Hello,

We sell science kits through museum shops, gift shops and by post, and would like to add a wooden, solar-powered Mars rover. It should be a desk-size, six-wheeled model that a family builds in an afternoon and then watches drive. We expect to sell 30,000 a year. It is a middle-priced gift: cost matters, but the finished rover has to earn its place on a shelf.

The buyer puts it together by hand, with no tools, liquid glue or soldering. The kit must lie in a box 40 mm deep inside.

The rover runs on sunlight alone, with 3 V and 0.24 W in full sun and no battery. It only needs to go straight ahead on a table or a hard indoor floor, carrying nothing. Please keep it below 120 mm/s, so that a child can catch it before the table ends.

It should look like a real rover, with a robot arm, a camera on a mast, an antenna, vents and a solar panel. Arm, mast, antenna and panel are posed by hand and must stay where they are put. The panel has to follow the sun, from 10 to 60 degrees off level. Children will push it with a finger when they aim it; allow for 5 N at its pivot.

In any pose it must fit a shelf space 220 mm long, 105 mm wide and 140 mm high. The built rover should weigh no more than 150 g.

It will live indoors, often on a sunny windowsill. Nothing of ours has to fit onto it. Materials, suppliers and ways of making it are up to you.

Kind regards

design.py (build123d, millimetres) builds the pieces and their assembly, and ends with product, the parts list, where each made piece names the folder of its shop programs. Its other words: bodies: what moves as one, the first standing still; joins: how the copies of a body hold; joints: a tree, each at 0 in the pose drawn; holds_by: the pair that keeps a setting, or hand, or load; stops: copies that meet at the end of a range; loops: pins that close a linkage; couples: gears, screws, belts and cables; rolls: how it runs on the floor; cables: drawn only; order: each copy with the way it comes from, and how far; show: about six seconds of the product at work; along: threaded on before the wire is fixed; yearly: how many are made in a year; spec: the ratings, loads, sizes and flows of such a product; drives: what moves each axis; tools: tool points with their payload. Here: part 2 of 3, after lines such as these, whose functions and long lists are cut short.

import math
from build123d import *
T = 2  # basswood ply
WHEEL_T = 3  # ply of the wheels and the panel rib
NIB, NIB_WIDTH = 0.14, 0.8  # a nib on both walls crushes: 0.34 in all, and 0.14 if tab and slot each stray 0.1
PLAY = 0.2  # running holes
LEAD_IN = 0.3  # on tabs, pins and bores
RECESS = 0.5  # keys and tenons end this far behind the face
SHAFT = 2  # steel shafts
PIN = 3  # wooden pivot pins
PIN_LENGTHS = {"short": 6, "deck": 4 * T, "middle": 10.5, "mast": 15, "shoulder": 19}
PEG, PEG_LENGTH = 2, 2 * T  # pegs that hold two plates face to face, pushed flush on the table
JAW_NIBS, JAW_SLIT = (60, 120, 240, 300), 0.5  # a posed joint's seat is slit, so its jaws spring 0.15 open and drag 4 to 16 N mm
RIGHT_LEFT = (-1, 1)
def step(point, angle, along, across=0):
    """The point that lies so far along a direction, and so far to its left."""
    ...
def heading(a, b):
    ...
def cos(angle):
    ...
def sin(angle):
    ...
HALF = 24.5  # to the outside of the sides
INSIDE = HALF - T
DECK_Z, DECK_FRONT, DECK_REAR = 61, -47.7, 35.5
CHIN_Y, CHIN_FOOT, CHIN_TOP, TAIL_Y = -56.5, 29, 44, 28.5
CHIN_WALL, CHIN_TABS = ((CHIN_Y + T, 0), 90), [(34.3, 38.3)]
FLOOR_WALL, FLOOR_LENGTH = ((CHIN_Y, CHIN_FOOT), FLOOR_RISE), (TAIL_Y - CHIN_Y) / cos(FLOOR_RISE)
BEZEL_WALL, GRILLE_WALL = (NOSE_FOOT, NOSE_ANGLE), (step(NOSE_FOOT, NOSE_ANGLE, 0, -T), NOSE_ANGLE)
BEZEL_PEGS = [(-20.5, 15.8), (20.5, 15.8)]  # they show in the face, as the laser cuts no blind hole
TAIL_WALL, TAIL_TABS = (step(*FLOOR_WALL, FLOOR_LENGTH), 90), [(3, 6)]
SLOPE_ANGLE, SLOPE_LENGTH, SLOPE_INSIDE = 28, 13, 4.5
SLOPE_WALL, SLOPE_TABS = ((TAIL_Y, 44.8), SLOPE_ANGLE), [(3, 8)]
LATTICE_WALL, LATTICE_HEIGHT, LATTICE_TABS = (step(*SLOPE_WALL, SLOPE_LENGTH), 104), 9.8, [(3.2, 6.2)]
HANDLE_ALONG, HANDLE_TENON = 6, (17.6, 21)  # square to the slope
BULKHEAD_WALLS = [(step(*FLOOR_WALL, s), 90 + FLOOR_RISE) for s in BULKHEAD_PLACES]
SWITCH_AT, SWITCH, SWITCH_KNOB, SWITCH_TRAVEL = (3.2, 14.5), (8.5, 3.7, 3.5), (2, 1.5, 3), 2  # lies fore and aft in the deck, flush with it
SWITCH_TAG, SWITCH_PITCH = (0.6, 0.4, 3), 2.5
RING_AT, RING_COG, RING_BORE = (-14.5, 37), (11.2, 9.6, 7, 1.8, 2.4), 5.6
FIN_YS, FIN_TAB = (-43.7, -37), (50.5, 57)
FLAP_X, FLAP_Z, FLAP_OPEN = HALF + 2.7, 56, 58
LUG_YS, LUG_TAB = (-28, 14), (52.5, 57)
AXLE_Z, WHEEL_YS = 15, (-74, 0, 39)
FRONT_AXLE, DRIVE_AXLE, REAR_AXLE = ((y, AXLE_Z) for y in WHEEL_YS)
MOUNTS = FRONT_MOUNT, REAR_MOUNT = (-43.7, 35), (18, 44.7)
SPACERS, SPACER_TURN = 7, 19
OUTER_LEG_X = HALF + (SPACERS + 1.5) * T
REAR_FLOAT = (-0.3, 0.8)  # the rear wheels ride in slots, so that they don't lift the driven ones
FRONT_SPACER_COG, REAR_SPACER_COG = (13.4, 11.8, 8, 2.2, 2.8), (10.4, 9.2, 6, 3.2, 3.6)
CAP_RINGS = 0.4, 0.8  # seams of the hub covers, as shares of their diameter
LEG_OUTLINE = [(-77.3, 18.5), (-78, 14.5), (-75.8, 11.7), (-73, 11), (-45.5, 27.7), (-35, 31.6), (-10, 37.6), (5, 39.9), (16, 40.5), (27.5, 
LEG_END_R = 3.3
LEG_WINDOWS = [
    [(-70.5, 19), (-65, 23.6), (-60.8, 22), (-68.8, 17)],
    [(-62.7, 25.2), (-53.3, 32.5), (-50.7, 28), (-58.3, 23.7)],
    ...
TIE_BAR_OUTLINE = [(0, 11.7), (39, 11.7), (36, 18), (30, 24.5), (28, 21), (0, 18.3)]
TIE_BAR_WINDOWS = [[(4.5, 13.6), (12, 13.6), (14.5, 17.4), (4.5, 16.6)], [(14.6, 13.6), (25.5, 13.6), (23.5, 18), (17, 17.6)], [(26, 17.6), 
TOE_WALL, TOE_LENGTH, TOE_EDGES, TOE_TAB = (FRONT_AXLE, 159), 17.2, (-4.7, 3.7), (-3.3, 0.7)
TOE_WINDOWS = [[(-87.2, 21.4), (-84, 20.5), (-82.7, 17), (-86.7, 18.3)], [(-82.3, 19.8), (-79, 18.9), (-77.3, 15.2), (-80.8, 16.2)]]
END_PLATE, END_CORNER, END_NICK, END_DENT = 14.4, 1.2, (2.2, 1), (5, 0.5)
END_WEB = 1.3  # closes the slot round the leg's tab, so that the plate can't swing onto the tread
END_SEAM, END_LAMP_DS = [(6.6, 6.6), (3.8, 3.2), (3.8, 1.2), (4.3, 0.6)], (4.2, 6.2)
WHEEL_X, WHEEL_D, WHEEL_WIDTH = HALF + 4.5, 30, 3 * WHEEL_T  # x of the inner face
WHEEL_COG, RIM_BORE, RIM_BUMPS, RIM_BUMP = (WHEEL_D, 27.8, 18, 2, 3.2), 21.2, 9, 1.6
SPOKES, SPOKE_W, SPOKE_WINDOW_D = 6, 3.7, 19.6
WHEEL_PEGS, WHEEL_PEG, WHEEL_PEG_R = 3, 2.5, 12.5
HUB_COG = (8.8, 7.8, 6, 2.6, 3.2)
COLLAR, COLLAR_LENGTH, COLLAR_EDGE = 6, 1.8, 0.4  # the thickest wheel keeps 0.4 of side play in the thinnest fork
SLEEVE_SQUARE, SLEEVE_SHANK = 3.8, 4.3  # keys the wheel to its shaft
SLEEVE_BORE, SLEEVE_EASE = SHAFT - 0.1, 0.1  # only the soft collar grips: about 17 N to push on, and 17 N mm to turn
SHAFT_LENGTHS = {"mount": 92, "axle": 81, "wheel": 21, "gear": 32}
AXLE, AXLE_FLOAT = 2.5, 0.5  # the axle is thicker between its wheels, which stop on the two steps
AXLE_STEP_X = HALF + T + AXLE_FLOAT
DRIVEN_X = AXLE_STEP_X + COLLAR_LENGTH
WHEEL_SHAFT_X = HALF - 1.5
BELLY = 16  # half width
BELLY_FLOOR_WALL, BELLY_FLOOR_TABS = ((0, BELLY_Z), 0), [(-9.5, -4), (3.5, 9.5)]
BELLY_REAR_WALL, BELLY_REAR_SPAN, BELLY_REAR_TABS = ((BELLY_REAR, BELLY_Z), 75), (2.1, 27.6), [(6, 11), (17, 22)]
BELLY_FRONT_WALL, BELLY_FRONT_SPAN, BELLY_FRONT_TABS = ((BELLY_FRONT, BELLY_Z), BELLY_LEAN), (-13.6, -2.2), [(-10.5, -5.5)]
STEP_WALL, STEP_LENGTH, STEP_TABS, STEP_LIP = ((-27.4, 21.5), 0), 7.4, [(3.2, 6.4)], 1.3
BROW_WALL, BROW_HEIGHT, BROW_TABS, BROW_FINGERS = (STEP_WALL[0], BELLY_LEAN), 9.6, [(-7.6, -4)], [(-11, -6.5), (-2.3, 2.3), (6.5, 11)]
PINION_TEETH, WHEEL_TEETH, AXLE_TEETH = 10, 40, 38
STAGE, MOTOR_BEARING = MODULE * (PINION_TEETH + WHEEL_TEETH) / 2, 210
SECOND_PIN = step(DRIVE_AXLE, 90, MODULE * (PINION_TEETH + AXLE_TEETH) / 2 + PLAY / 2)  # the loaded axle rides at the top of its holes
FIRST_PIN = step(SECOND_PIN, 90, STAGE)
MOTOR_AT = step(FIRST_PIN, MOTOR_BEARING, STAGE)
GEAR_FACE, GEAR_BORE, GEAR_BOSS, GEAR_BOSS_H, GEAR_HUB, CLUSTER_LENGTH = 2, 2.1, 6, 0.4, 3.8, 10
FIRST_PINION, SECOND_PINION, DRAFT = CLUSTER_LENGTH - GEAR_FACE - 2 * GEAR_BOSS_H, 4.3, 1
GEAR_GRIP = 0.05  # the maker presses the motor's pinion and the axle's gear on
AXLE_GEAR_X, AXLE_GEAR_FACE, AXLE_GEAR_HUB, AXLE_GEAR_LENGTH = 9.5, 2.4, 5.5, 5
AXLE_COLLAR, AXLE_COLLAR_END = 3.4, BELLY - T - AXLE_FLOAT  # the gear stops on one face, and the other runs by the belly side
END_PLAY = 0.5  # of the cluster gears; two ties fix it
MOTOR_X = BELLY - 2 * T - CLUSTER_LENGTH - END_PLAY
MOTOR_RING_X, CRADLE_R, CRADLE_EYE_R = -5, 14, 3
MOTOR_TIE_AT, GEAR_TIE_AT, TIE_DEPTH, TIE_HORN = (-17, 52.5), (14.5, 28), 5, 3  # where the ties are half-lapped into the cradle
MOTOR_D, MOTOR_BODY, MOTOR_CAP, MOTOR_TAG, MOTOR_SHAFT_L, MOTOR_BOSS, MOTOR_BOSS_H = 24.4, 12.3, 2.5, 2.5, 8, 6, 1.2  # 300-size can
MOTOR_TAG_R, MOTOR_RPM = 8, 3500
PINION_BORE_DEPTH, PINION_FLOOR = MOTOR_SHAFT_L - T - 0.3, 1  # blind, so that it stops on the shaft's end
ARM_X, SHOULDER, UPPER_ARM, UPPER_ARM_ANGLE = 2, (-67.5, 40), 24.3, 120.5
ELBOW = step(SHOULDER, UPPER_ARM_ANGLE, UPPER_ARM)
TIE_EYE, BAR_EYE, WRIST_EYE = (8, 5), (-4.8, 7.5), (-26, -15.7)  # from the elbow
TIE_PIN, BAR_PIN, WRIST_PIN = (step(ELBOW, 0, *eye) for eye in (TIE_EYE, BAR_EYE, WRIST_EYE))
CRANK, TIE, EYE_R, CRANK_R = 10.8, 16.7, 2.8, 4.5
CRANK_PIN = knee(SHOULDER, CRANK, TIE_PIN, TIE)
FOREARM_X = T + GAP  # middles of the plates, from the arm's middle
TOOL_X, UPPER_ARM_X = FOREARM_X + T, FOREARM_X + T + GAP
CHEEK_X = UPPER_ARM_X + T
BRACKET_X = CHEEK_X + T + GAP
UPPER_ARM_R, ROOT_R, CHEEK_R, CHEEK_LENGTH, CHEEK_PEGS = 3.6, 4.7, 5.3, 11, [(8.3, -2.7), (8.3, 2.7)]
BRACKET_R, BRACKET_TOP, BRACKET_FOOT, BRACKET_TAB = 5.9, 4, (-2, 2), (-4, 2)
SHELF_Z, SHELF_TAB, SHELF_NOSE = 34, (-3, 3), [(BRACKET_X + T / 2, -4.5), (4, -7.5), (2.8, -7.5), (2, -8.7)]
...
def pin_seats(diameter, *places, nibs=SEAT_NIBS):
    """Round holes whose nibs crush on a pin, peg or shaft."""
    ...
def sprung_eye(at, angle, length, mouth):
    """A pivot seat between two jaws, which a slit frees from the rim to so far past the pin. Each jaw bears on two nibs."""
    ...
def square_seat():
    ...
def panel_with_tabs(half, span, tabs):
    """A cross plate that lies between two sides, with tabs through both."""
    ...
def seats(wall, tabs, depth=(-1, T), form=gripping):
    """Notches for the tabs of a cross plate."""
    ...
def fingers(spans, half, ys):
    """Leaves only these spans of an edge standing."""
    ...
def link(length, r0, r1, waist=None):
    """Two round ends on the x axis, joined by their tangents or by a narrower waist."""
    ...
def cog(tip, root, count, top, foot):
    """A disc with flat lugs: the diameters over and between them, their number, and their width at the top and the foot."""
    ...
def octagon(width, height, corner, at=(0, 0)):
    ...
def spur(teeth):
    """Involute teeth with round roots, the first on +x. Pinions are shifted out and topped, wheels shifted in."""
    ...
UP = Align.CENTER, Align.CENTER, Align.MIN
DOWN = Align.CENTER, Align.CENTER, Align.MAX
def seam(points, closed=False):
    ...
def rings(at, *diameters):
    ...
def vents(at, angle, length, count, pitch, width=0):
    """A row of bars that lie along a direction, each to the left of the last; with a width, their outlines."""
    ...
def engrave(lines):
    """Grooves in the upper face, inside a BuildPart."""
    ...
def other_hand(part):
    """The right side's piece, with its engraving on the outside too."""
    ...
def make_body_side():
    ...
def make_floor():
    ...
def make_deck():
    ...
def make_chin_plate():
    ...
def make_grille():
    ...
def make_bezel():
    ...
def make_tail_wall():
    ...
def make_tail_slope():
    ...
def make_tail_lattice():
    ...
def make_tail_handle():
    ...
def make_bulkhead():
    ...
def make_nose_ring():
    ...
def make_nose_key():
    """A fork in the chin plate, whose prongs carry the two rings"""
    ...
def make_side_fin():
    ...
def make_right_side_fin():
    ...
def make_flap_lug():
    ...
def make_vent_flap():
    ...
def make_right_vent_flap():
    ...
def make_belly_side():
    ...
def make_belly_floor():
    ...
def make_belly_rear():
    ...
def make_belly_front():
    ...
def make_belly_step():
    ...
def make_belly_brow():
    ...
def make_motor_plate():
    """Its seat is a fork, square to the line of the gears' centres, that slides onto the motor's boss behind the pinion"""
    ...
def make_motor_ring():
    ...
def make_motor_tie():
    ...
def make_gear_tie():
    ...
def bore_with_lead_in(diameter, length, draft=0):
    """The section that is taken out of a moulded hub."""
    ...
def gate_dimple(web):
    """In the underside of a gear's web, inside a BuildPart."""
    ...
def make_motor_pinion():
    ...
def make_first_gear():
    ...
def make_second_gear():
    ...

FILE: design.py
def make_axle_gear():
    with BuildPart() as piece:
        with BuildSketch():
            spur(AXLE_TEETH)
        extrude(amount=AXLE_GEAR_FACE)
        Cylinder(AXLE_GEAR_HUB / 2, AXLE_GEAR_LENGTH, align=UP)
        with BuildSketch(Plane.XZ):
            bore_with_lead_in(AXLE - GEAR_GRIP, AXLE_GEAR_LENGTH)
        revolve(axis=Axis.Z, mode=Mode.SUBTRACT)
        gate_dimple(0)
    return piece.part


def make_wheel_sleeve():
    """A collar with a square shank; one goes into each face of a wheel. The shank's bore clears the shaft."""
    top, land, clear = SLEEVE_SHANK + COLLAR_LENGTH, SLEEVE_BORE / 2, (SHAFT + PLAY) / 2
    with BuildPart() as piece:
        Box(SLEEVE_SQUARE, SLEEVE_SQUARE, SLEEVE_SHANK, align=UP)
        chamfer(piece.edges().group_by(Axis.Z)[0], LEAD_IN)
        with Locations((0, 0, SLEEVE_SHANK)):
            Cylinder(COLLAR / 2, COLLAR_LENGTH, align=UP)
        fillet(piece.edges().sort_by(Axis.Z)[-1], COLLAR_EDGE)
        with BuildSketch(Plane.XZ):
            relief = [(clear, 0), (clear - SLEEVE_SHANK * sin(DRAFT / 2), SLEEVE_SHANK - LEAD_IN)]
            outline([(0, 0), *relief, (land, SLEEVE_SHANK), (land, top - SLEEVE_EASE), (land + SLEEVE_EASE, top), (0, top)])
        revolve(axis=Axis.Z, mode=Mode.SUBTRACT)
    return piece.part


def steel_shaft(length):
    with BuildPart() as piece:
        Cylinder(SHAFT / 2, length, align=UP)
        chamfer(piece.edges().filter_by(GeomType.CIRCLE), LEAD_IN)
    return piece.part


def make_mount_shaft():
    return steel_shaft(SHAFT_LENGTHS["mount"])


def make_drive_axle():
    """Its origin is the rover's middle."""
    with BuildPart() as piece:
        Cylinder(SHAFT / 2, SHAFT_LENGTHS["axle"])
        chamfer(piece.edges().filter_by(GeomType.CIRCLE), LEAD_IN)
        Cylinder(AXLE / 2, 2 * AXLE_STEP_X)
        with Locations((0, 0, AXLE_GEAR_X)):
            Cylinder(AXLE_COLLAR / 2, AXLE_COLLAR_END - AXLE_GEAR_X, align=UP)
    return piece.part


def make_wheel_shaft():
    return steel_shaft(SHAFT_LENGTHS["wheel"])


def make_gear_pin():
    return steel_shaft(SHAFT_LENGTHS["gear"])


def make_motor():
    with BuildPart() as piece:
        Cylinder(MOTOR_D / 2, MOTOR_BODY - MOTOR_CAP, align=DOWN)
        fillet(piece.edges().sort_by(Axis.Z)[-1], 0.9)
        Cylinder(MOTOR_D / 2 - 0.5, MOTOR_BODY, align=DOWN)  # end cap
        Cylinder(MOTOR_BOSS / 2, MOTOR_BOSS_H, align=UP)
        Cylinder(SHAFT / 2 + 0.02, 2 * MOTOR_BOSS_H + 2, mode=Mode.SUBTRACT)
        with Locations((0, 0, -MOTOR_BODY)):
            Cylinder(MOTOR_BOSS / 2, MOTOR_TAG / 2, align=DOWN)  # rear bearing
            with GridLocations(2 * MOTOR_TAG_R, 0, 2, 1):
                Box(0.4, 2.4, MOTOR_TAG, align=DOWN)  # solder tags
    return piece.part


def make_motor_shaft():
    with BuildPart() as piece:
        with Locations((0, 0, MOTOR_SHAFT_L)):
            Cylinder(SHAFT / 2, MOTOR_SHAFT_L + MOTOR_BOSS_H + 0.9, align=DOWN)
        chamfer(piece.edges().sort_by(Axis.Z)[-1], LEAD_IN)
    return piece.part


def make_switch():
    """Its origin is the middle of the case's underside. The knob stands at on."""
    with BuildPart() as piece:
        Box(*SWITCH, align=UP)
        with Locations((-SWITCH_TRAVEL / 2, 0, SWITCH[2])):
            Box(*SWITCH_KNOB, align=UP)
        with GridLocations(SWITCH_PITCH, 0, 3, 1):
            Box(*SWITCH_TAG, align=DOWN)
    return piece.part


def dowel(diameter, length):
    with BuildPart() as piece:
        Cylinder(diameter / 2, length, align=UP)
        chamfer(piece.edges().filter_by(GeomType.CIRCLE), LEAD_IN * diameter / PIN)
    return piece.part


def make_short_pin():
    return dowel(PIN, PIN_LENGTHS["short"])


def make_deck_pin():
    return dowel(PIN, PIN_LENGTHS["deck"])


def make_middle_pin():
    return dowel(PIN, PIN_LENGTHS["middle"])


def make_mast_pin():
    return dowel(PIN, PIN_LENGTHS["mast"])


def make_shoulder_pin():
    return dowel(PIN, PIN_LENGTHS["shoulder"])


def make_peg():
    return dowel(PEG, PEG_LENGTH)


def make_wheel_peg():
    return dowel(WHEEL_PEG, WHEEL_WIDTH)


# Legs and wheels
def leg_frame():
    outline(LEG_OUTLINE, 2)
    disc(REAR_AXLE, LEG_END_R)


def leg_openings():
    for points in LEG_WINDOWS:
        window(points)
    pin_seats(SHAFT, *MOUNTS)
    holes(SHAFT + PLAY, FRONT_AXLE)
    with Locations(step(REAR_AXLE, 90, sum(REAR_FLOAT) / 2)):
        SlotOverall(SHAFT + REAR_FLOAT[1] - REAR_FLOAT[0], SHAFT + 1.5 * PLAY, rotation=90, mode=Mode.SUBTRACT)


def make_outer_leg():
    with BuildPart() as piece:
        with BuildSketch():
            leg_frame()
            leg_openings()
        extrude(amount=T)
    return piece.part


def make_inner_leg():
    with BuildPart() as piece:
        with BuildSketch():
            leg_frame()
            outline(TIE_BAR_OUTLINE)
            disc(DRIVE_AXLE, LEG_END_R)
            with Locations(Location(*TOE_WALL)):
                strip((0, TOE_LENGTH), TOE_EDGES)
                tenon((TOE_LENGTH - 1, TOE_LENGTH + T), TOE_TAB)
            leg_openings()
            for points in TIE_BAR_WINDOWS + TOE_WINDOWS:
                window(points)
            holes(AXLE + 2 * PLAY, DRIVE_AXLE)  # the axle runs in the belly sides
        extrude(amount=T)
    return piece.part


def end_plate_seams():
    side = END_SEAM + [(x, -y) for x, y in reversed(END_SEAM)]
    return [seam(side), seam(flipped(side)), *rings((0, 0), *END_LAMP_DS)]


def make_end_plate():
    edge = END_PLATE / 2
    with BuildPart() as piece:
        with BuildSketch():
            octagon(END_PLATE, END_PLATE, END_CORNER)
            grip = (TOE_TAB[1] - TOE_TAB[0]) / 2
            octagon(T + 2 * END_WEB, 2 * (grip + END_WEB + T / 2), END_WEB, (T / 2 - edge, 0))
            slot_y((-edge, T - edge), (-grip, grip))
            with Locations((0, edge), (0, -edge)):
                Rectangle(END_NICK[0], 2 * END_NICK[1], mode=Mode.SUBTRACT)
            with Locations((edge, 0)):
                Rectangle(2 * END_DENT[1], END_DENT[0], mode=Mode.SUBTRACT)
        extrude(amount=T)
        engrave(end_plate_seams())
    return piece.part


def spacer(lugs):
    with BuildPart() as piece:
        with BuildSketch():
            cog(*lugs)
            pin_seats(SHAFT)
        extrude(amount=T)
    return piece.part


def make_front_spacer():
    return spacer(FRONT_SPACER_COG)


def make_rear_spacer():
    return spacer(REAR_SPACER_COG)


def cap_seams(lugs):
    return rings((0, 0), *(lugs[1] * share for share in CAP_RINGS))


def mount_cap(lugs):
    with BuildPart() as piece:
        add(spacer(lugs))
        engrave(cap_seams(lugs))
    return piece.part


def make_front_cap():
    return mount_cap(FRONT_SPACER_COG)


def make_rear_cap():
    return mount_cap(REAR_SPACER_COG)


WHEEL_PEG_PLACES = [step((0, 0), 360 * k / WHEEL_PEGS, WHEEL_PEG_R) for k in range(WHEEL_PEGS)]


def make_wheel_rim():
    with BuildPart() as piece:
        with BuildSketch():
            cog(*WHEEL_COG)
            holes(RIM_BORE)
            with PolarLocations(RIM_BORE / 2, RIM_BUMPS):
                Circle(RIM_BUMP / 2)
            pin_seats(WHEEL_PEG, *WHEEL_PEG_PLACES)
        extrude(amount=WHEEL_T)
    return piece.part


def make_wheel_disc():
    with BuildSketch() as gaps:
        Circle(SPOKE_WINDOW_D / 2)
        with PolarLocations(0, SPOKES):
            strip((0, WHEEL_D), (-SPOKE_W / 2, SPOKE_W / 2), Mode.SUBTRACT)
        fillet(gaps.vertices(), 0.6)
    with BuildPart() as piece:
        with BuildSketch():
            cog(*WHEEL_COG)
            add(gaps.sketch, mode=Mode.SUBTRACT)
            square_seat()
            pin_seats(WHEEL_PEG, *WHEEL_PEG_PLACES)
        extrude(amount=WHEEL_T)
    return piece.part


def make_hub_washer():
    with BuildPart() as piece:
        with BuildSketch():
            cog(*HUB_COG)
            square_seat()
        extrude(amount=WHEEL_T)
    return piece.part


# Arm
TO_CHIN = CHIN_Y - SHOULDER[0]


def make_arm_shelf():
    with BuildPart() as piece:
        with BuildSketch():
            outline(both_halves([(BRACKET_X + T / 2, TO_CHIN), *SHELF_NOSE]))
            tenon(SHELF_TAB, (TO_CHIN - 1, TO_CHIN + T))
            slot_y(ply(0), BRACKET_FOOT)
            for s in RIGHT_LEFT:
                slot_y([s * (BRACKET_X + x) for x in (-T / 2, T / 2 + 1)], BRACKET_FOOT, locating)
        extrude(amount=T)
    return piece.part


def make_shoulder_bracket():
    shelf = SHELF_Z - SHOULDER[1]
    with BuildPart() as piece:
        with BuildSketch():
            Circle(BRACKET_R)
            strip((BRACKET_FOOT[0], TO_CHIN), (shelf, BRACKET_TOP))
            tenon(BRACKET_FOOT, (shelf - T, shelf + 1))
            tenon((TO_CHIN - 1, TO_CHIN + T), BRACKET_TAB)
            pin_seats(PIN)
        extrude(amount=T)
    return piece.part


def make_shoulder_cheek():
    with BuildPart() as piece:
        with BuildSketch():
            Circle(CHEEK_R)
            outline([(0, -ROOT_R), (CHEEK_LENGTH, -ROOT_R), (CHEEK_LENGTH, ROOT_R), (0, ROOT_R)], 1)
            holes(PIN + PLAY)
            pin_seats(PEG, *CHEEK_PEGS)
        extrude(amount=T)
    return piece.part


def make_upper_arm():
    with BuildPart() as piece:
        with BuildSketch():
            link(UPPER_ARM, ROOT_R, UPPER_ARM_R, UPPER_ARM_R)
            strip((0, CHEEK_LENGTH - RECESS), (-ROOT_R, ROOT_R))
            sprung_eye((0, 0), *SHOULDER_EYE)
            pin_seats(PIN, (UPPER_ARM, 0))
            pin_seats(PEG, *CHEEK_PEGS)
        extrude(amount=T)
    return piece.part


def make_arm_crank():
    with BuildPart() as piece:
        with BuildSketch():
            link(CRANK, CRANK_R, EYE_R)
            holes(PIN + PLAY)
            pin_seats(PIN, (CRANK, 0))
        extrude(amount=T)
    return piece.part


def make_arm_tie():
    with BuildPart() as piece:
        with BuildSketch():
            SlotCenterPoint((TIE / 2, 0), (TIE, 0), 2 * EYE_R)
            holes(PIN + PLAY, (0, 0), (TIE, 0))
        extrude(amount=T)
    return piece.part


def make_forearm():
    with BuildPart() as piece:
        with BuildSketch():
            outline(FOREARM_OUTLINE)
            Circle(ELBOW_R)
            with Locations(TIE_EYE, BAR_EYE, WRIST_EYE):
                Circle(EYE_R)
            sprung_eye((0, 0), *ELBOW_EYE)
            holes(ELBOW_RELIEF, step((0, 0), ELBOW_EYE[0], ELBOW_EYE[1] - ELBOW_RELIEF / 2))
            pin_seats(PIN, TIE_EYE, BAR_EYE, WRIST_EYE)
        extrude(amount=T)
    return piece.part


def make_tool_cheek():
    with BuildPart() as piece:
        with BuildSketch():
            outline([*(step(*SOLE_WALL, s) for s in SOLE_SEAT), *TOOL_OUTLINE])
            with Locations(BAR_EYE, WRIST_EYE):
                Circle(EYE_R)
            with Locations(Location(*SOLE_WALL)):
                tenon(SOLE_TAB, (-T, 1))
            window(TOOL_WINDOW, 0.6)
            pin_seats(PIN, BAR_EYE, WRIST_EYE)
        extrude(amount=T)
    return piece.part


def make_tool_sole():
    with BuildPart() as piece:
        with BuildSketch():
            octagon(SOLE, SOLE, SOLE_CORNER)
            with PolarLocations(SOLE / 2, 4):
                Rectangle(2 * SOLE_NICK[1], SOLE_NICK[0], mode=Mode.SUBTRACT)
            for s in RIGHT_LEFT:
                slot_y(ply(s * TOOL_X), SOLE_TAB)
        extrude(amount=T)
    return piece.part


# Mast and camera
def make_mast_foot():
    with BuildPart() as piece:
        with BuildSketch():
            outline(both_halves(FOOT_OUTLINE), 0.5)
            for s in RIGHT_LEFT:
                slot_y(ply(s * POST_X), POST_TAB)
        extrude(amount=T)
    return piece.part

def make_mast_post():
    with BuildPart() as piece:
        with BuildSketch():
            outline(both_halves(POST_OUTLINE))
            disc((0, MAST_Z), POST_R)
            disc((0, STAY_Z), POST_R)
            tenon(POST_TAB, (DECK_Z - T, DECK_Z + 2 * T + 1))
            pin_seats(PIN, (0, MAST_Z), (0, STAY_Z))
        extrude(amount=T)
    return piece.part


def make_mast_link():
    with BuildPart() as piece:
        with BuildSketch():
            link(MAST_LINK, *LINK_RS, LINK_WAIST)
            sprung_eye((0, 0), *LINK_EYE)
            pin_seats(PIN, (MAST_LINK, 0))
        extrude(amount=T)
    return piece.part


def make_mast_stay():
    with BuildPart() as piece:
        with BuildSketch():
            link(STAY, EYE_R, EYE_R, STAY_R)
            holes(PIN + PLAY, (0, 0), (STAY, 0))
        extrude(amount=T)
    return piece.part


def make_mast_rocker():
    with BuildPart() as piece:
        with BuildSketch():
            link(ROCKER, EYE_R, EYE_R, STAY_R)
            holes(PIN + PLAY)
            pin_seats(PIN, (ROCKER, 0))
        extrude(amount=T)
    return piece.part


def make_pin_cap():
    with BuildPart() as piece:
        with BuildSketch():
            Circle(CAP_D / 2)
            pin_seats(PIN)
        extrude(amount=T)
    return piece.part


def make_camera_keel():
    """Carries the box and the lens rings, and stands out on top as the fin."""
    low, axis = T - CAMERA_HEIGHT, -CAMERA_HEIGHT / 2
    with BuildPart() as piece:
        with BuildSketch():
            outline([(T, -T), (KEEL_LAP, -T), (KEEL_LAP, 0), *KEEL_FIN, CAMERA_EYE, step(CAMERA_EYE, KEEL_JAW, KEEL_R), (KEEL_LAP, low + 2), (CAMERA_FLOOR, low), (T, low)])
            disc(CAMERA_EYE, KEEL_R)
            tenon(KEEL_TAB, (low - T, low + 1))
            tenon((RECESS - 4 * T, T + 1), (axis - LENS_KEY / 2, axis + LENS_KEY / 2))  # key of the lens
            for k, bore in enumerate(LENS_BORES[:2]):
                strip((-5 * T, -k * T), (axis - bore / 2, axis + bore / 2), Mode.SUBTRACT)
            slot_x(BRACE_SPAN, (BRACE_Z, BRACE_Z + T))
            sprung_eye(CAMERA_EYE, *KEEL_EYE)
        extrude(amount=T)
    return piece.part


def camera_side_seams():
    row = vents(SIDE_VENT_AT, -90, SIDE_VENT[0], SIDE_VENTS, SIDE_VENT_PITCH, SIDE_VENT[1])
    return [*row, *map(seam, SIDE_SEAMS), *rings(*SIDE_SCREW)]


def make_camera_side():
    with BuildPart() as piece:
        with BuildSketch():
            outline([(0, 0), *CAMERA_WING, (CAMERA_FLOOR, -CAMERA_HEIGHT), (0, -CAMERA_HEIGHT)])
            for tab in CAMERA_TOP_TABS:
                slot_x(tab, (-T, 1))
            for tab in CAMERA_FRONT_TABS:
                slot_y((-1, T), tab)
            slot_x(*CAMERA_FLOOR_TABS, (-CAMERA_HEIGHT - 1, T - CAMERA_HEIGHT))
            slot_x(BRACE_SPAN, (BRACE_Z - 1, BRACE_Z + T))
        extrude(amount=T)
        engrave(camera_side_seams())
    return piece.part


def make_right_camera_side():
    return other_hand(make_camera_side())


def camera_top_seams():
    seams = [seam(hand) for points in TOP_SEAMS for hand in (points, flipped(points))]
    return [*rings(HATCH_AT, *HATCH_DS), *seams, *vents(TOP_VENT_AT, 0, TOP_VENT, TOP_VENTS, TOP_VENT_PITCH)]


def make_camera_top():
    with BuildPart() as piece:
        with BuildSketch():
            panel_with_tabs(CAMERA_HALF - T, (0, CAMERA_TOP), CAMERA_TOP_TABS)
            fingers(CAMERA_FINGERS, CAMERA_HALF - T, (-1, T))
            for ear in (CAMERA_EAR, flipped(CAMERA_EAR)):
                outline(ear)
            slot_x(ply(0), (KEEL_LAP, CAMERA_TOP + 1), lapping)
        extrude(amount=T)
        engrave(camera_top_seams())
    return piece.part


def make_camera_floor():
    with BuildPart() as piece:
        with BuildSketch():
            panel_with_tabs(CAMERA_HALF - T, (0, CAMERA_FLOOR), CAMERA_FLOOR_TABS)
            fingers(CAMERA_FINGERS, CAMERA_HALF - T, (-1, T))
            slot_y(ply(0), KEEL_TAB)
        extrude(amount=T)
    return piece.part


def camera_front_seams():
    return [seam(hand) for points in FRONT_SEAMS for hand in (points, flipped(points))]


def make_camera_front():
    with BuildPart() as piece:
        with BuildSketch():
            panel_with_tabs(CAMERA_HALF - T, (-CAMERA_HEIGHT, 0), CAMERA_FRONT_TABS)
            for span in CAMERA_FINGERS:
                slot_x(span, (-T, 1), locating)
                slot_x(span, (-CAMERA_HEIGHT - 1, T - CAMERA_HEIGHT), locating)
            slot_y(ply(0), [(s * LENS_KEY - CAMERA_HEIGHT) / 2 for s in RIGHT_LEFT])
        extrude(amount=T)
        engrave(camera_front_seams())
    return piece.part


def make_camera_brace():
    with BuildPart() as piece:
        with BuildSketch():
            tenon((-CAMERA_HALF, CAMERA_HALF), BRACE_SPAN)
        extrude(amount=T)
    return piece.part


def lens_ring(bore):
    """Slides on the keel's prongs, which stay free to spring against the hood that shuts it in"""
    with BuildPart() as piece:
        with BuildSketch():
            Circle(LENS_D / 2)
            holes(bore)
            slot_y(roomy(ply(0)), (-LENS_KEY / 2, LENS_KEY / 2), locating)
        extrude(amount=T)
    return piece.part


def make_inner_lens_ring():
    return lens_ring(LENS_BORES[0])


def make_middle_lens_ring():
    return lens_ring(LENS_BORES[1])


def make_outer_lens_ring():
    return lens_ring(LENS_BORES[2])


def make_lens_hood():
    with BuildPart() as piece:
        with BuildSketch():
            cog(*HOOD_COG)
            holes(HOOD_BORE)
            slot_y(ply(0), (-LENS_KEY / 2, LENS_KEY / 2))
        extrude(amount=T)
    return piece.part


# Deck instrument
def make_instrument_side():
    with BuildPart() as piece:
        with BuildSketch():
            strip((BOX_FRONT, BOX_REAR), (DECK_Z, BOX_TOP - T))
            tenon(BOX_SIDE_FOOT, (DECK_Z - T, DECK_Z + 1))
            slot_y((BOX_FRONT - 1, BOX_FRONT + T), BOX_END_TAB)
            slot_y((BOX_REAR - T, BOX_REAR + 1), BOX_END_TAB)
        extrude(amount=T)
    return piece.part


def instrument_end():
    panel_with_tabs(BOX_HALF - T, (DECK_Z, BOX_TOP - T), [BOX_END_TAB])
    tenon(BOX_END_FOOT, (DECK_Z - T, DECK_Z + 1))


def make_instrument_front():
    with BuildPart() as piece:
        with BuildSketch():
            instrument_end()
            pin_seats(PEG, (0, BOX_LENS_Z))
        extrude(amount=T)
    return piece.part


def make_instrument_back():
    with BuildPart() as piece:
        with BuildSketch():
            instrument_end()
            tenon(BOX_END_FOOT, (BOX_TOP - T - 1, BOX_TOP))
        extrude(amount=T)
    return piece.part


def lid_seams():
    rows = [vents((s * LID_VENT_AT[0], LID_VENT_AT[1]), 0, LID_VENT, LID_VENTS, LID_VENT_PITCH) for s in RIGHT_LEFT]
    return [*rings(LID_HATCH_AT, *LID_HATCH_DS), *rows[0], *rows[1]]


def make_instrument_lid():
    with BuildPart() as piece:
        with BuildSketch():
            panel_with_tabs(BOX_HALF, (BOX_LID_FRONT, BOX_REAR), [BOX_LID_TAB])
            slot_x(BOX_END_FOOT, (BOX_REAR - T, BOX_REAR + 1))
        extrude(amount=T)
        engrave(lid_seams())
    return piece.part


def cover_louvres():
    return vents(BOX_LOUVRE_AT, 0, BOX_LOUVRE[0], BOX_LOUVRES, BOX_LOUVRE_PITCH, BOX_LOUVRE[1])


def make_instrument_cover():
    with BuildPart() as piece:
        with BuildSketch():
            outline(BOX_COVER_OUTLINE)
            slot_x(BOX_LID_TAB, (BOX_TOP - T, BOX_TOP + 1))
        extrude(amount=T)
        engrave(cover_louvres())
    return piece.part


def make_right_instrument_cover():
    return other_hand(make_instrument_cover())


def lens_grille():
    bars = [seam([(x, s * math.sqrt((LENS_GRILLE_D / 2) ** 2 - x**2)) for s in RIGHT_LEFT]) for x in LENS_BAR_XS]
    return [*rings((0, 0), LENS_GRILLE_D), *bars]


def make_instrument_lens():
    with BuildPart() as piece:
        with BuildSketch():
            Circle(BOX_LENS / 2)
            pin_seats(PEG)  # the peg shows, as the laser cuts no blind hole
        extrude(amount=T)
        engrave(lens_grille())
    return piece.part


# Deck fittings
def make_deck_frame():
    with BuildPart() as piece:
        with BuildSketch():
            outline(both_halves(FRAME_OUTLINE), 1)
            strip([s * (RAIL_X - T / 2 + 2 * NIB) for s in RIGHT_LEFT], (tight(RAIL_SPAN)[0], RAIL_SPAN[1] - RAIL_LAP), Mode.SUBTRACT)
            for s in RIGHT_LEFT:
                slot_y(ply(s * RAIL_X), RAIL_SPAN)
            holes(FRAME_HOLE[1], FRAME_HOLE[0])
            with Locations(FRAME_SLOT[0]):
                Rectangle(*FRAME_SLOT[1], mode=Mode.SUBTRACT)
        extrude(amount=T)
    return piece.part


def make_deck_rail():
    front, rear = RAIL_SPAN
    length = CIRCUIT[1]
    lower, upper = CIRCUIT_WALLS
    with BuildPart() as piece:
        with BuildSketch():
            teeth = [step(*wall, along, RAIL_TOOTH) for wall, seat in ((upper, RAIL_UPPER_SEAT), (lower, RAIL_LOWER_SEAT)) for along in seat]
            outline([(front, DECK_Z), (rear, DECK_Z), (rear, DECK_Z + T), *RAIL_TOP, *teeth, (front, DECK_Z + T)])
            for wall in CIRCUIT_WALLS:
                seats(wall, [(CIRCUIT_LAP, length - CIRCUIT_LAP)], (0, RAIL_TOOTH + PLAY))
            for foot in RAIL_FEET:
                tenon(foot, (DECK_Z - T, DECK_Z + 1))
            for points in RAIL_WINDOWS:
                window(points)
        extrude(amount=T)
    return piece.part


def make_circuit_plate():
    width, length = CIRCUIT
    with BuildPart() as piece:
        with BuildSketch():
            octagon(width, length, CIRCUIT_CORNER, (0, length / 2))
            for s in RIGHT_LEFT:
                strip(roomy(ply(s * RAIL_X)), (-1, CIRCUIT_LAP), Mode.SUBTRACT)
                strip(roomy(ply(s * RAIL_X)), (length - CIRCUIT_LAP, length + 1), Mode.SUBTRACT)
        extrude(amount=T)
    return piece.part


def make_blade():
    with BuildPart() as piece:
        with BuildSketch():
            link(BLADE_LENGTH, *BLADE_RS)
            pin_seats(PIN)
        extrude(amount=T)
    return piece.part


def make_rest_layer():
    with BuildPart() as piece:
        with BuildSketch():
            RectangleRounded(REST, REST, REST_CORNER)
            with PolarLocations(REST / 2 - REST_LOBE + REST_BULGE, 4):
                Circle(REST_LOBE)
            pin_seats(PIN)
        extrude(amount=T)
    return piece.part


def make_rest_top():
    with BuildPart() as piece:
        with BuildSketch():
            RectangleRounded(REST, REST, REST_CORNER)
            with PolarLocations(0, 4):
                window(REST_WINDOW)
            pin_seats(PIN)
        extrude(amount=T)
    return piece.part


def make_deck_arch():
    with BuildPart() as piece:
        with BuildSketch():
            for r, mode in zip(ARCH_RS, (Mode.ADD, Mode.SUBTRACT)):
                with Locations((0, ARCH_LEG - ARCH_RS[0])):
                    SlotCenterToCenter(2 * ARCH_RS[0], 2 * r, rotation=90, mode=mode)
            strip((-ARCH_RS[0], ARCH_RS[0]), (-T, 2 * ARCH_RS[0]), Mode.INTERSECT)
        extrude(amount=T)
    return piece.part


# Antenna
def make_antenna_base():
    with BuildPart() as piece:
        with BuildSketch():
            octagon(*ANTENNA_BASE, ANTENNA_BASE_CORNER, (0, ANTENNA_BASE_Y - ANTENNA_PIVOT[0]))
            for s in RIGHT_LEFT:
                slot_y(ply(s * POST_X), ANTENNA_FOOT)
        extrude(amount=T)
    return piece.part


def make_antenna_cheek():
    base = DECK_Z + T - ANTENNA_PIVOT[1]
    with BuildPart() as piece:
        with BuildSketch():
            Circle(ANTENNA_R)
            outline(both_halves([(ANTENNA_R, base), (ANTENNA_R - 1, -2)]))
            tenon(ANTENNA_FOOT, (base - 2 * T, base + 1))
            pin_seats(PIN)
        extrude(amount=T)
    return piece.part


def make_antenna_stand():
    seat = ANTENNA_Z - ANTENNA_PIVOT[1]
    with BuildPart() as piece:
        with BuildSketch():
            Circle(ANTENNA_R)
            outline(STAND_OUTLINE)
            tenon(ANTENNA_TAB, (seat - 1, seat + T))
            sprung_eye((0, 0), *STAND_EYE)
        extrude(amount=T)
    return piece.part


def make_antenna_arm():
    with BuildPart() as piece:
        with BuildSketch():
            outline(both_halves(ANTENNA_OUTLINE))
            with Locations((0, DISH_Y)):
                RegularPolygon(DISH_R, 6)
            slot_y(ply(0), ANTENNA_TAB)
            pin_seats(PEG, (0, DISH_Y))
        extrude(amount=T)
    return piece.part


def make_antenna_dish():
    with BuildPart() as piece:
        with BuildSketch():
            RegularPolygon(DISH_CAP_R, 6)
            pin_seats(PEG)
        extrude(amount=T)
    return piece.part


# Solar panel
STRUT_SPAN = STRUT_X, STRUT_X + 2 * T


def make_panel_rib():
    """One beam through both body sides, with a wing for the struts at each end."""
    wing = [(HALF + x, along) for x, along in RIB_OUTLINE]
    tip, top = max(x for x, _ in wing), max(along for _, along in wing)
    with BuildPart() as piece:
        with BuildSketch():
            strip((-HALF, HALF), (RIB_FOOT, RIB_TOP))
            tenon((-INSIDE, INSIDE), (RIB_KEEL, 0))
            window(both_halves([(RIB_GATE[0] - T, RIB_GATE[1]), (RIB_GATE[0], RIB_TOP + 1)]), 1)
            for s, points in zip(RIGHT_LEFT, (flipped(wing), wing)):
                outline(points)
                slot_x([s * x for x in STRUT_SPAN], (RIB_LAP, top + 1), lapping)
                slot_y((s * (STRUT_SPAN[1] + CLIP_LAP), s * (tip + 1)), (CLIP_AT, CLIP_AT + T), lapping)
        extrude(amount=RIB_T)
    return piece.part


def make_panel_strut():
    with BuildPart() as piece:
        with BuildSketch():
            outline(STRUT_OUTLINE, 0.6)
            with Locations(Location(*RIB_WALL)):
                slot_y((-1, RIB_LAP), (0, RIB_T), lapping)
            holes(PANEL_SEAT, PANEL_PIVOT)
        extrude(amount=T)
    return piece.part


def make_strut_clip():
    with BuildPart() as piece:
        with BuildSketch():
            outline(both_halves(CLIP_OUTLINE), 0.5)
            slot_x((-RIB_T / 2, RIB_T / 2), (-1, CLIP_LAP), lapping)
        extrude(amount=T)
    return piece.part


def make_panel_carrier():
    end = STRUT_SPAN[1] - RECESS
    prong = [(PRONG_ROOT - 1, PANEL_TENON / 2), (STRUT_X + T, PANEL_TENON / 2), (end - 2 * LEAD_IN, PANEL_TIP / 2), (end, PANEL_TENON / 2 - LEAD_IN)]
    with BuildPart() as piece:
        with BuildSketch():
            strip((-CARRIER_HALF, CARRIER_HALF), CARRIER_SPAN)
            for s in RIGHT_LEFT:
                for y in RIGHT_LEFT:
                    with Locations((s * CARRIER_HALF, y * (PANEL_TENON + JAW_SLIT) / 2)):
                        SlotOverall(2 * (CARRIER_HALF - PRONG_ROOT), JAW_SLIT, mode=Mode.SUBTRACT)
                outline([(s * x, y) for x, y in prong] + [(s * x, -y) for x, y in reversed(prong)])
                with Locations((s * end, 0)):
                    SlotOverall(2 * (end - PRONG_ROOT), 2 * JAW_SLIT, mode=Mode.SUBTRACT)
            with GridLocations(CARRIER_PITCH, 0, 3, 1):
                for points in CARRIER_TRIANGLES:
                    window(points)
            with GridLocations(CARRIER_PITCH, 0, 4, 1):
                window(both_halves(CARRIER_CELL))
        extrude(amount=T)
    return piece.part


def make_foam_tape():
    with BuildPart() as piece:
        Box(*TAPE, align=UP)
    return piece.part


def conductor_grid(mode=Mode.ADD):
    with Locations((CELL_X, 0)):
        with GridLocations(0, CELL[1] / (FINGERS + 1), 1, FINGERS):
            Rectangle(CELL[0], FINGER_W, mode=mode)
    with Locations((CELL_X - (CELL[0] - BUS_W) / 2, 0)):
        Rectangle(BUS_W, CELL[1], mode=mode)


def make_solar_panel():
    with BuildPart() as piece:
        Box(*PANEL, align=UP)
        fillet(piece.edges().group_by(Axis.Z)[-1], 0.6)
        with Locations((CELL_X, 0, PANEL[2])):
            Box(*CELL, CELL_DEPTH, align=DOWN, mode=Mode.SUBTRACT)
        with Locations(*PADS):
            Cylinder(PAD_D / 2, 0.1, align=UP, mode=Mode.SUBTRACT)
    return piece.part


def make_solar_cells():
    with BuildPart() as piece:
        with BuildSketch(Plane.XY.offset(PANEL[2])):
            with Locations((CELL_X, 0)):
                Rectangle(*CELL)
            conductor_grid(Mode.SUBTRACT)
        extrude(amount=-CELL_DEPTH)
    return piece.part


def make_solar_conductors():
    with BuildPart() as piece:
        with BuildSketch(Plane.XY.offset(PANEL[2])):
            conductor_grid()
        extrude(amount=-CELL_DEPTH)
        with Locations(*PADS):
            Cylinder(PAD_D / 2, 0.1, align=UP)  # solder pads
    return piece.part


# Places
def on_axis(x, at=(0, 0), turn=0, way=1):
    """A piece's z along the rover's x, from x on; way -1 turns it over."""
    return Location(Plane((x, *at), (0, cos(turn), sin(turn)), (way, 0, 0)))


def upright(x, at=(0, 0), turn=0):
    """A plate that runs fore and aft, with its middle at x."""
    return on_axis(x - T / 2, at, turn)


def centred(x, at, length):
    return on_axis(x - length / 2, at)


def across(wall, x=0):
    return Pos(x, *wall[0]) * Rot(wall[1], 0, 0)


def facing(y, x=0, z=0):
    """A plate that stands across the rover, with its middle at y."""
    return across(((y + T / 2, z), 90), x)


def outward(s):
    """Turns a plate over for the right side."""
    return Pos(0, 0, T) * Rot(0, 180, 0) if s < 0 else Pos()


def meshed(turn, teeth, mate, bearing):
    """The turn of a gear that meshes with one that stands at that turn."""
    return bearing + 180 + 180 / mate - (turn - bearing) * teeth / mate


WHEELS = [(s, y) for y in WHEEL_YS for s in RIGHT_LEFT]  # front right, front left, middle, rear
HUBS = [on_axis(s * (DRIVEN_X if y == DRIVE_AXLE[0] else WHEEL_X), (y, AXLE_Z), 90, s) for s, y in WHEELS]
SECOND_TURN = meshed(0, AXLE_TEETH, PINION_TEETH, 90)
FIRST_TURN = meshed(SECOND_TURN, WHEEL_TEETH, PINION_TEETH, 90)
PINION_TURN = meshed(FIRST_TURN, WHEEL_TEETH, PINION_TEETH, MOTOR_BEARING)
CLUSTER_X = MOTOR_X + T + END_PLAY / 2
CAMERA = across((CAMERA_AT, CAMERA_PITCH), MAST_X)
LENS = CAMERA * across(((0, -CAMERA_HEIGHT / 2), 90))
CARRIER = across((PANEL_PIVOT, PANEL_TILT))
PANEL_PLACE = CARRIER * Pos(0, PANEL_Y, T / 2 + TAPE[2])
SOLE_AT = step(step(ELBOW, 0, *SOLE_WALL[0]), SOLE_WALL[1], 0, -T)
END_PLATE_WALL = step(*TOE_WALL, TOE_LENGTH, sum(TOE_TAB) / 2), TOE_WALL[1] - 90
UPPER_ARM_PEGS = [step(SHOULDER, UPPER_ARM_ANGLE, *peg) for peg in CHEEK_PEGS]

if __name__ == "__main__":
    front_spacer, rear_spacer = make_front_spacer(), make_rear_spacer()
    rim, wheel_disc, washer, sleeve = make_wheel_rim(), make_wheel_disc(), make_hub_washer(), make_wheel_sleeve()
    short_pin, middle_pin, peg, wheel_peg, cap = make_short_pin(), make_middle_pin(), make_peg(), make_wheel_peg(), make_pin_cap()
    short, middle = PIN_LENGTHS["short"], PIN_LENGTHS["middle"]
    assembly = Compound(children=[
        *[upright(s * (HALF - T / 2)) * make_body_side() for s in RIGHT_LEFT],  # Body side
        across(FLOOR_WALL) * make_floor(),  # Floor-1
        Pos(0, 0, DECK_Z - T) * make_deck(),  # Deck-1
        across(CHIN_WALL) * make_chin_plate(),  # Chin plate-1
        across(GRILLE_WALL) * make_grille(),  # Grille-1
        across(BEZEL_WALL) * make_bezel(),  # Bezel-1
        across(TAIL_WALL) * make_tail_wall(),  # Tail wall-1
        across(SLOPE_WALL) * make_tail_slope(),  # Tail slope-1
        across(LATTICE_WALL) * make_tail_lattice(),  # Tail lattice-1
        across((step(*SLOPE_WALL, HANDLE_ALONG), SLOPE_ANGLE + 90)) * make_tail_handle(),  # Tail handle-1
        *[across(wall) * make_bulkhead() for wall in BULKHEAD_WALLS],  # Bulkhead
        Pos(*SWITCH_AT, DECK_Z - SWITCH[2]) * Rot(0, 0, 90) * make_switch(),  # Switch-1
        *[facing(CHIN_Y - k * T - T / 2, *RING_AT) * make_nose_ring() for k in range(2)],  # Nose ring
        upright(RING_AT[0], (CHIN_Y, RING_AT[1])) * make_nose_key(),  # Nose key-1
        *[facing(y, -HALF) * make_right_side_fin() for y in FIN_YS],  # Right side fin
        *[facing(y, HALF) * make_side_fin() for y in FIN_YS],  # Side fin
        *[facing(y, s * HALF) * outward(s) * make_flap_lug() for y in LUG_YS for s in RIGHT_LEFT],  # Flap lug
        Pos(-FLAP_X, 0, FLAP_Z) * Rot(0, FLAP_OPEN, 0) * upright(0) * outward(-1) * make_right_vent_flap(),  # Right vent flap-1
        Pos(FLAP_X, 0, FLAP_Z) * Rot(0, -FLAP_OPEN, 0) * upright(0) * make_vent_flap(),  # Vent flap-1
        *[upright(s * (BELLY - T / 2)) * make_belly_side() for s in RIGHT_LEFT],  # Belly side
        across(BELLY_FLOOR_WALL) * make_belly_floor(),  # Belly floor-1
        across(BELLY_REAR_WALL) * make_belly_rear(),  # Belly rear-1
        across(BELLY_FRONT_WALL) * make_belly_front(),  # Belly front-1
        across(STEP_WALL) * make_belly_step(),  # Belly step-1
        across(BROW_WALL) * make_belly_brow(),  # Belly brow-1
        on_axis(MOTOR_X) * make_motor_plate(),  # Motor plate-1
        upright(MOTOR_RING_X) * make_motor_ring(),  # Motor ring-1
        facing(MOTOR_TIE_AT[0], 0, MOTOR_TIE_AT[1]) * make_motor_tie(),  # Motor tie-1
        facing(GEAR_TIE_AT[0], 0, GEAR_TIE_AT[1]) * make_gear_tie(),  # Gear tie-1
        on_axis(MOTOR_X, MOTOR_AT) * make_motor(),  # Motor-1
        on_axis(MOTOR_X, MOTOR_AT) * make_motor_shaft(),  # Motor shaft-1
        on_axis(MOTOR_X + MOTOR_SHAFT_L + PINION_FLOOR, MOTOR_AT, PINION_TURN, -1) * make_motor_pinion(),  # Motor pinion-1
        on_axis(CLUSTER_X, FIRST_PIN, FIRST_TURN) * make_first_gear(),  # First gear-1
        on_axis(CLUSTER_X + CLUSTER_LENGTH, SECOND_PIN, SECOND_TURN, -1) * make_second_gear(),  # Second gear-1
        on_axis(AXLE_GEAR_X, DRIVE_AXLE, way=-1) * make_axle_gear(),  # Axle gear-1
        *[centred(0, at, SHAFT_LENGTHS["gear"]) * make_gear_pin() for at in (FIRST_PIN, SECOND_PIN)],  # Gear pin
        on_axis(0, DRIVE_AXLE) * make_drive_axle(),  # Drive axle-1
        *[centred(0, at, SHAFT_LENGTHS["mount"]) * make_mount_shaft() for at in MOUNTS],  # Mount shaft

        *[upright(s * (HALF + T / 2)) * make_inner_leg() for s in RIGHT_LEFT],  # Inner leg
        *[upright(s * OUTER_LEG_X) * make_outer_leg() for s in RIGHT_LEFT],  # Outer leg
        *[upright(s * (HALF + (k + 0.5) * T), FRONT_MOUNT, k * SPACER_TURN) * front_spacer for k in range(1, SPACERS + 1) for s in RIGHT_LEFT],  # Front spacer
        *[upright(s * (HALF + (k + 0.5) * T), REAR_MOUNT, k * SPACER_TURN) * rear_spacer for k in range(1, SPACERS + 1) for s in RIGHT_LEFT],  # Rear spacer
        *[upright(s * (OUTER_LEG_X + T), FRONT_MOUNT) * outward(s) * make_front_cap() for s in RIGHT_LEFT],  # Front cap
        *[upright(s * (OUTER_LEG_X + T), REAR_MOUNT) * outward(s) * make_rear_cap() for s in RIGHT_LEFT],  # Rear cap
        *[across(END_PLATE_WALL, s * (HALF + END_PLATE / 2)) * Rot(0, 0, 90 - 90 * s) * make_end_plate() for s in RIGHT_LEFT],  # End plate
        *[on_axis(s * WHEEL_SHAFT_X, at, way=s) * make_wheel_shaft() for at in (FRONT_AXLE, REAR_AXLE) for s in RIGHT_LEFT],  # Wheel shaft
        *[hub * place * rim for hub in HUBS for place in (Pos(0, 0, WHEEL_T) * Rot(180, 0, 0), Pos(0, 0, 2 * WHEEL_T))],  # Wheel rim
        *[hub * Pos(0, 0, WHEEL_T) * wheel_disc for hub in HUBS],  # Wheel disc
        *[hub * Pos(0, 0, z) * washer for hub in HUBS for z in (0, 2 * WHEEL_T)],  # Hub washer
        *[hub * Pos(x, y, 0) * wheel_peg for hub in HUBS for x, y in WHEEL_PEG_PLACES],  # Wheel peg
        *[hub * place * sleeve for hub in HUBS for place in (Pos(0, 0, SLEEVE_SHANK) * Rot(180, 0, 0), Pos(0, 0, WHEEL_WIDTH - SLEEVE_SHANK))],  # Wheel sleeve
        Pos(ARM_X, SHOULDER[0], SHELF_Z - T) * make_arm_shelf(),  # Arm shelf-1
        *[upright(ARM_X + x, SHOULDER) * make_shoulder_bracket() for x in (-BRACKET_X, BRACKET_X, 0)],  # Shoulder bracket
        *[upright(ARM_X + s * CHEEK_X, SHOULDER, UPPER_ARM_ANGLE) * make_shoulder_cheek() for s in RIGHT_LEFT],  # Shoulder cheek
        *[upright(ARM_X + s * UPPER_ARM_X, SHOULDER, UPPER_ARM_ANGLE) * make_upper_arm() for s in RIGHT_LEFT],  # Upper arm
        *[upright(ARM_X + s * FOREARM_X, SHOULDER, heading(SHOULDER, CRANK_PIN)) * make_arm_crank() for s in RIGHT_LEFT],  # Arm crank
        upright(ARM_X, CRANK_PIN, heading(CRANK_PIN, TIE_PIN)) * make_arm_tie(),  # Arm tie-1
        *[upright(ARM_X + s * FOREARM_X, ELBOW) * make_forearm() for s in RIGHT_LEFT],  # Forearm
        *[upright(ARM_X + s * TOOL_X, ELBOW) * make_tool_cheek() for s in RIGHT_LEFT],  # Tool cheek
        across((SOLE_AT, SOLE_WALL[1]), ARM_X) * make_tool_sole(),  # Tool sole-1
        centred(ARM_X, SHOULDER, PIN_LENGTHS["shoulder"]) * make_shoulder_pin(),  # Shoulder pin-1
        *[centred(ARM_X, at, middle) * middle_pin for at in (ELBOW, TIE_PIN, BAR_PIN, WRIST_PIN, CRANK_PIN)],  # Middle pin
        *[across(BEZEL_WALL) * Pos(*at, -T) * peg for at in BEZEL_PEGS],  # Peg
        *[centred(ARM_X + s * (UPPER_ARM_X + T / 2), at, PEG_LENGTH) * peg for s in RIGHT_LEFT for at in UPPER_ARM_PEGS],  # Peg
        *[Pos(MAST_X, MAST_Y, DECK_Z + k * T) * make_mast_foot() for k in range(2)],  # Mast foot
        *[upright(MAST_X + s * POST_X, (MAST_Y, 0)) * make_mast_post() for s in RIGHT_LEFT],  # Mast post
        *[upright(MAST_X + s * LINK_X, MAST_PIVOT, MAST_ANGLE) * make_mast_link() for s in RIGHT_LEFT],  # Mast link
        upright(MAST_X, STAY_PIVOT, heading(STAY_PIVOT, ROCKER_PIN)) * make_mast_stay(),  # Mast stay-1
        *[upright(MAST_X + s * POST_X, CAMERA_PIVOT, heading(CAMERA_PIVOT, ROCKER_PIN)) * make_mast_rocker() for s in RIGHT_LEFT],  # Mast rocker
        *[upright(MAST_X + s * CAP_X, MAST_PIVOT) * cap for s in RIGHT_LEFT],  # Pin cap
        centred(MAST_X, MAST_PIVOT, PIN_LENGTHS["mast"]) * make_mast_pin(),  # Mast pin-1
        centred(MAST_X, CAMERA_PIVOT, middle) * middle_pin,  # Middle pin-6
        *[centred(MAST_X, at, short) * short_pin for at in (STAY_PIVOT, ROCKER_PIN)],  # Short pin
        CAMERA * upright(0) * make_camera_keel(),  # Camera keel-1
        CAMERA * upright(T / 2 - CAMERA_HALF) * outward(-1) * make_right_camera_side(),  # Right camera side-1
        CAMERA * upright(CAMERA_HALF - T / 2) * make_camera_side(),  # Camera side-1
        CAMERA * Pos(0, 0, -T) * make_camera_top(),  # Camera top-1
        CAMERA * Pos(0, 0, -CAMERA_HEIGHT) * make_camera_floor(),  # Camera floor-1
        CAMERA * facing(T / 2) * make_camera_front(),  # Camera front-1
        CAMERA * Pos(0, 0, BRACE_Z) * make_camera_brace(),  # Camera brace-1
        LENS * make_inner_lens_ring(),  # Inner lens ring-1
        LENS * Pos(0, 0, T) * make_middle_lens_ring(),  # Middle lens ring-1
        LENS * Pos(0, 0, 2 * T) * make_outer_lens_ring(),  # Outer lens ring-1
        LENS * Pos(0, 0, 3 * T) * make_lens_hood(),  # Lens hood-1
        *[upright(BOX_X + s * (BOX_HALF - T / 2)) * make_instrument_side() for s in RIGHT_LEFT],  # Instrument side
        facing(BOX_FRONT + T / 2, BOX_X) * make_instrument_front(),  # Instrument front-1
        facing(BOX_REAR - T / 2, BOX_X) * make_instrument_back(),  # Instrument back-1
        Pos(BOX_X, 0, BOX_TOP - T) * make_instrument_lid(),  # Instrument lid-1
        upright(BOX_X - BOX_HALF - T / 2) * outward(-1) * make_right_instrument_cover(),  # Right instrument cover-1
        upright(BOX_X + BOX_HALF + T / 2) * make_instrument_cover(),  # Instrument cover-1
        facing(BOX_FRONT - T / 2, BOX_X, BOX_LENS_Z) * make_instrument_lens(),  # Instrument lens-1
        facing(BOX_FRONT - T / 2, BOX_X, BOX_LENS_Z) * Pos(0, 0, -T) * peg,  # Peg-7
        Pos(FRAME_X, 0, DECK_Z) * make_deck_frame(),  # Deck frame-1
        *[upright(FRAME_X + s * RAIL_X) * make_deck_rail() for s in RIGHT_LEFT],  # Deck rail
        *[across(wall, FRAME_X) * make_circuit_plate() for wall in CIRCUIT_WALLS],  # Circuit plate
        *[Pos(*BLADE_AT, DECK_Z + k * T) * Rot(0, 0, turn) * make_blade() for k, turn in enumerate(BLADE_TURNS)],  # Blade
        Pos(*BLADE_AT, DECK_Z + 2 * T) * cap,  # Pin cap-3
        *[Pos(*REST_AT, DECK_Z + k * T) * make_rest_layer() for k in range(2)],  # Rest layer
        Pos(*REST_AT, DECK_Z + 2 * T) * make_rest_top(),  # Rest top-1
        *[Pos(*at, DECK_Z - T) * make_deck_pin() for at in (BLADE_AT, REST_AT)],  # Deck pin
        *[facing(y, ARCH_X, DECK_Z) * make_deck_arch() for y in ARCH_YS],  # Deck arch
        Pos(ANTENNA_X, ANTENNA_PIVOT[0], DECK_Z) * make_antenna_base(),  # Antenna base-1
        *[upright(ANTENNA_X + s * POST_X, ANTENNA_PIVOT) * make_antenna_cheek() for s in RIGHT_LEFT],  # Antenna cheek
        upright(ANTENNA_X, ANTENNA_PIVOT) * make_antenna_stand(),  # Antenna stand-1
        centred(ANTENNA_X, ANTENNA_PIVOT, short) * short_pin,  # Short pin-3
        Pos(ANTENNA_X, ANTENNA_PIVOT[0], ANTENNA_Z) * make_antenna_arm(),  # Antenna arm-1
        Pos(ANTENNA_X, ANTENNA_PIVOT[0] + DISH_Y, ANTENNA_Z + T) * make_antenna_dish(),  # Antenna dish-1
        Pos(ANTENNA_X, ANTENNA_PIVOT[0] + DISH_Y, ANTENNA_Z) * peg,  # Peg-8
        across(RIB_WALL) * make_panel_rib(),  # Panel rib-1
        *[upright(s * (STRUT_X + (k + 0.5) * T)) * make_panel_strut() for k in range(2) for s in RIGHT_LEFT],  # Panel strut
        *[across((step(*RIB_WALL, CLIP_AT, RIB_T / 2), RIB_WALL[1] - 90), s * (STRUT_X + 2 * T)) * Rot(0, 0, -90 * s) * make_strut_clip() for s in RIGHT_LEFT],  # Strut clip
        CARRIER * Pos(0, 0, -T / 2) * make_panel_carrier(),  # Panel carrier-1
        *[CARRIER * Pos(s * TAPE_X, TAPE_Y, T / 2) * make_foam_tape() for s in RIGHT_LEFT],  # Foam tape
        PANEL_PLACE * make_solar_panel(),  # Solar panel-1
        PANEL_PLACE * make_solar_cells(),  # Solar cells-1
        PANEL_PLACE * make_solar_conductors(),  # Solar conductors-1
    ])


# Lists for the product
def copies(name, *numbers):
    return [f"{name}-{n}" for n in numbers or [1]]


def pair(name):
    return copies(name, 1, 2)


def hands(name, *numbers):
    """The right side's copies of an engraved piece, then the left side's."""
    return copies(f"Right {name.lower()}", *numbers) + copies(name, *numbers)


def press(pieces, mates):
    return [[piece, mate, "press"] for piece in pieces for mate in mates]


def paired(pieces, mates):
    return [[piece, mate, "press"] for piece, mate in zip(pieces, mates)]


def slant(angle):
    """A direction at that angle above +y."""
    return [0, cos(angle), sin(angle)]


def put(pieces, way=None, travel=40):
    return {"put": pieces if isinstance(pieces, list) else [pieces], **({"from": way, "travel": travel} if way else {})}


def each(pieces, way, travel=40):
    return [put(piece, way, travel) for piece in pieces]


def group(name, steps, way, travel=40):
    return [{"group": name, "steps": steps}, put("@" + name, way, travel)]


def hinge(name, on, moves, at, x=0, **more):
    return {"name": name, "type": "hinge", "on": on, "moves": moves, "at": [x, *at], "axis": [1, 0, 0], **more}


LEFT, RIGHT, FORE, AFT, ABOVE, BELOW = [1, 0, 0], [-1, 0, 0], [0, -1, 0], [0, 1, 0], [0, 0, 1], [0, 0, -1]
SIDES = [(1, "right", RIGHT, LEFT), (2, "left", LEFT, RIGHT)]  # copy, name, outward, inward
FRONT_WHEELS, REAR_WHEELS = {1: "front right wheel", 2: "front left wheel"}, {5: "rear right wheel", 6: "rear left wheel"}
IDLE_WHEELS = FRONT_WHEELS | REAR_WHEELS
WHEEL_JOINTS = {**FRONT_WHEELS, 3: "drive", 4: "drive", **{n: f"{name}.turn" for n, name in REAR_WHEELS.items()}}
WHEEL_SHAFTS = dict(zip(IDLE_WHEELS, copies("Wheel shaft", 1, 2, 3, 4)))


def wheel_layers(n):
    """Rims, washers and sleeves of the nth wheel, the inner one first, then its pegs and its disc."""
    rims, washers, sleeves = (copies(name, 2 * n - 1, 2 * n) for name in ("Wheel rim", "Hub washer", "Wheel sleeve"))
    return rims, washers, sleeves, copies("Wheel peg", *range(WHEEL_PEGS * (n - 1) + 1, WHEEL_PEGS * n + 1)), copies("Wheel disc", n)


def wheel_copies(n):
    return sum(wheel_layers(n), [])


def wheel_joins(n):
    rims, washers, sleeves, pegs, spoked = wheel_layers(n)
    return press(pegs, rims + spoked) + paired(sleeves, washers) + press(sleeves, [*spoked, WHEEL_SHAFTS.get(n, "Drive axle-1")])


def wheel_steps(n):
    rims, washers, sleeves, pegs, spoked = wheel_layers(n)
    _, side, out, inward = SIDES[1 - n % 2]
    steps = [put(sleeves[1]), *each([washers[1], spoked, washers[0], sleeves[0], pegs, rims[0]], inward, 15), put(rims[1], out, 15)]
    if n in IDLE_WHEELS:
        return group(IDLE_WHEELS[n], [*steps, put(WHEEL_SHAFTS[n], inward, 25)], out)
    return group(f"middle {side} wheel", steps, out)


def spacers(n):
    return [[f"Front spacer-{2 * k + n}", f"Rear spacer-{2 * k + n}"] for k in range(SPACERS)]


def caps(n):
    return [f"Front cap-{n}", f"Rear cap-{n}"]


def leg_steps(n):
    """What follows the inner leg on the mount shafts."""
    out = SIDES[n - 1][2]
    return [*each(spacers(n), out), *wheel_steps(n), *wheel_steps(n + 4), *each([f"Outer leg-{n}", caps(n)], out), put(f"End plate-{n}", slant(TOE_WALL[1]))]


def lead(s, pad, finish):
    """From a pad of the panel, under its rear edge, round a loop of slack and through the tail to a motor tag."""
    on_panel = [(PANEL_PLACE * Pos(pad[0], y, -LEAD_D / 2)).position for y in (pad[1], PANEL[1] / 2)]
    tag = MOTOR_X - MOTOR_BODY - MOTOR_TAG + LEAD_D, MOTOR_AT[0] + s * MOTOR_TAG_R, MOTOR_AT[1] + 1.2
    beside = s * LEAD_D / 2
    through = [["panel", list(point), slant(PANEL_TILT)] for point in on_panel]
    through += [["frame", [x + beside, y, z], slant(angle)] for x, y, z, angle in LEAD_LOOP]
    through += [["frame", [x + beside, y, z], FORE] for x, y, z in LEAD_RUN + [LEAD_DIP] * (s < 0)]
    return {"d": LEAD_D, "finish": finish, "through": [*through, ["frame", list(tag), BELOW]]}
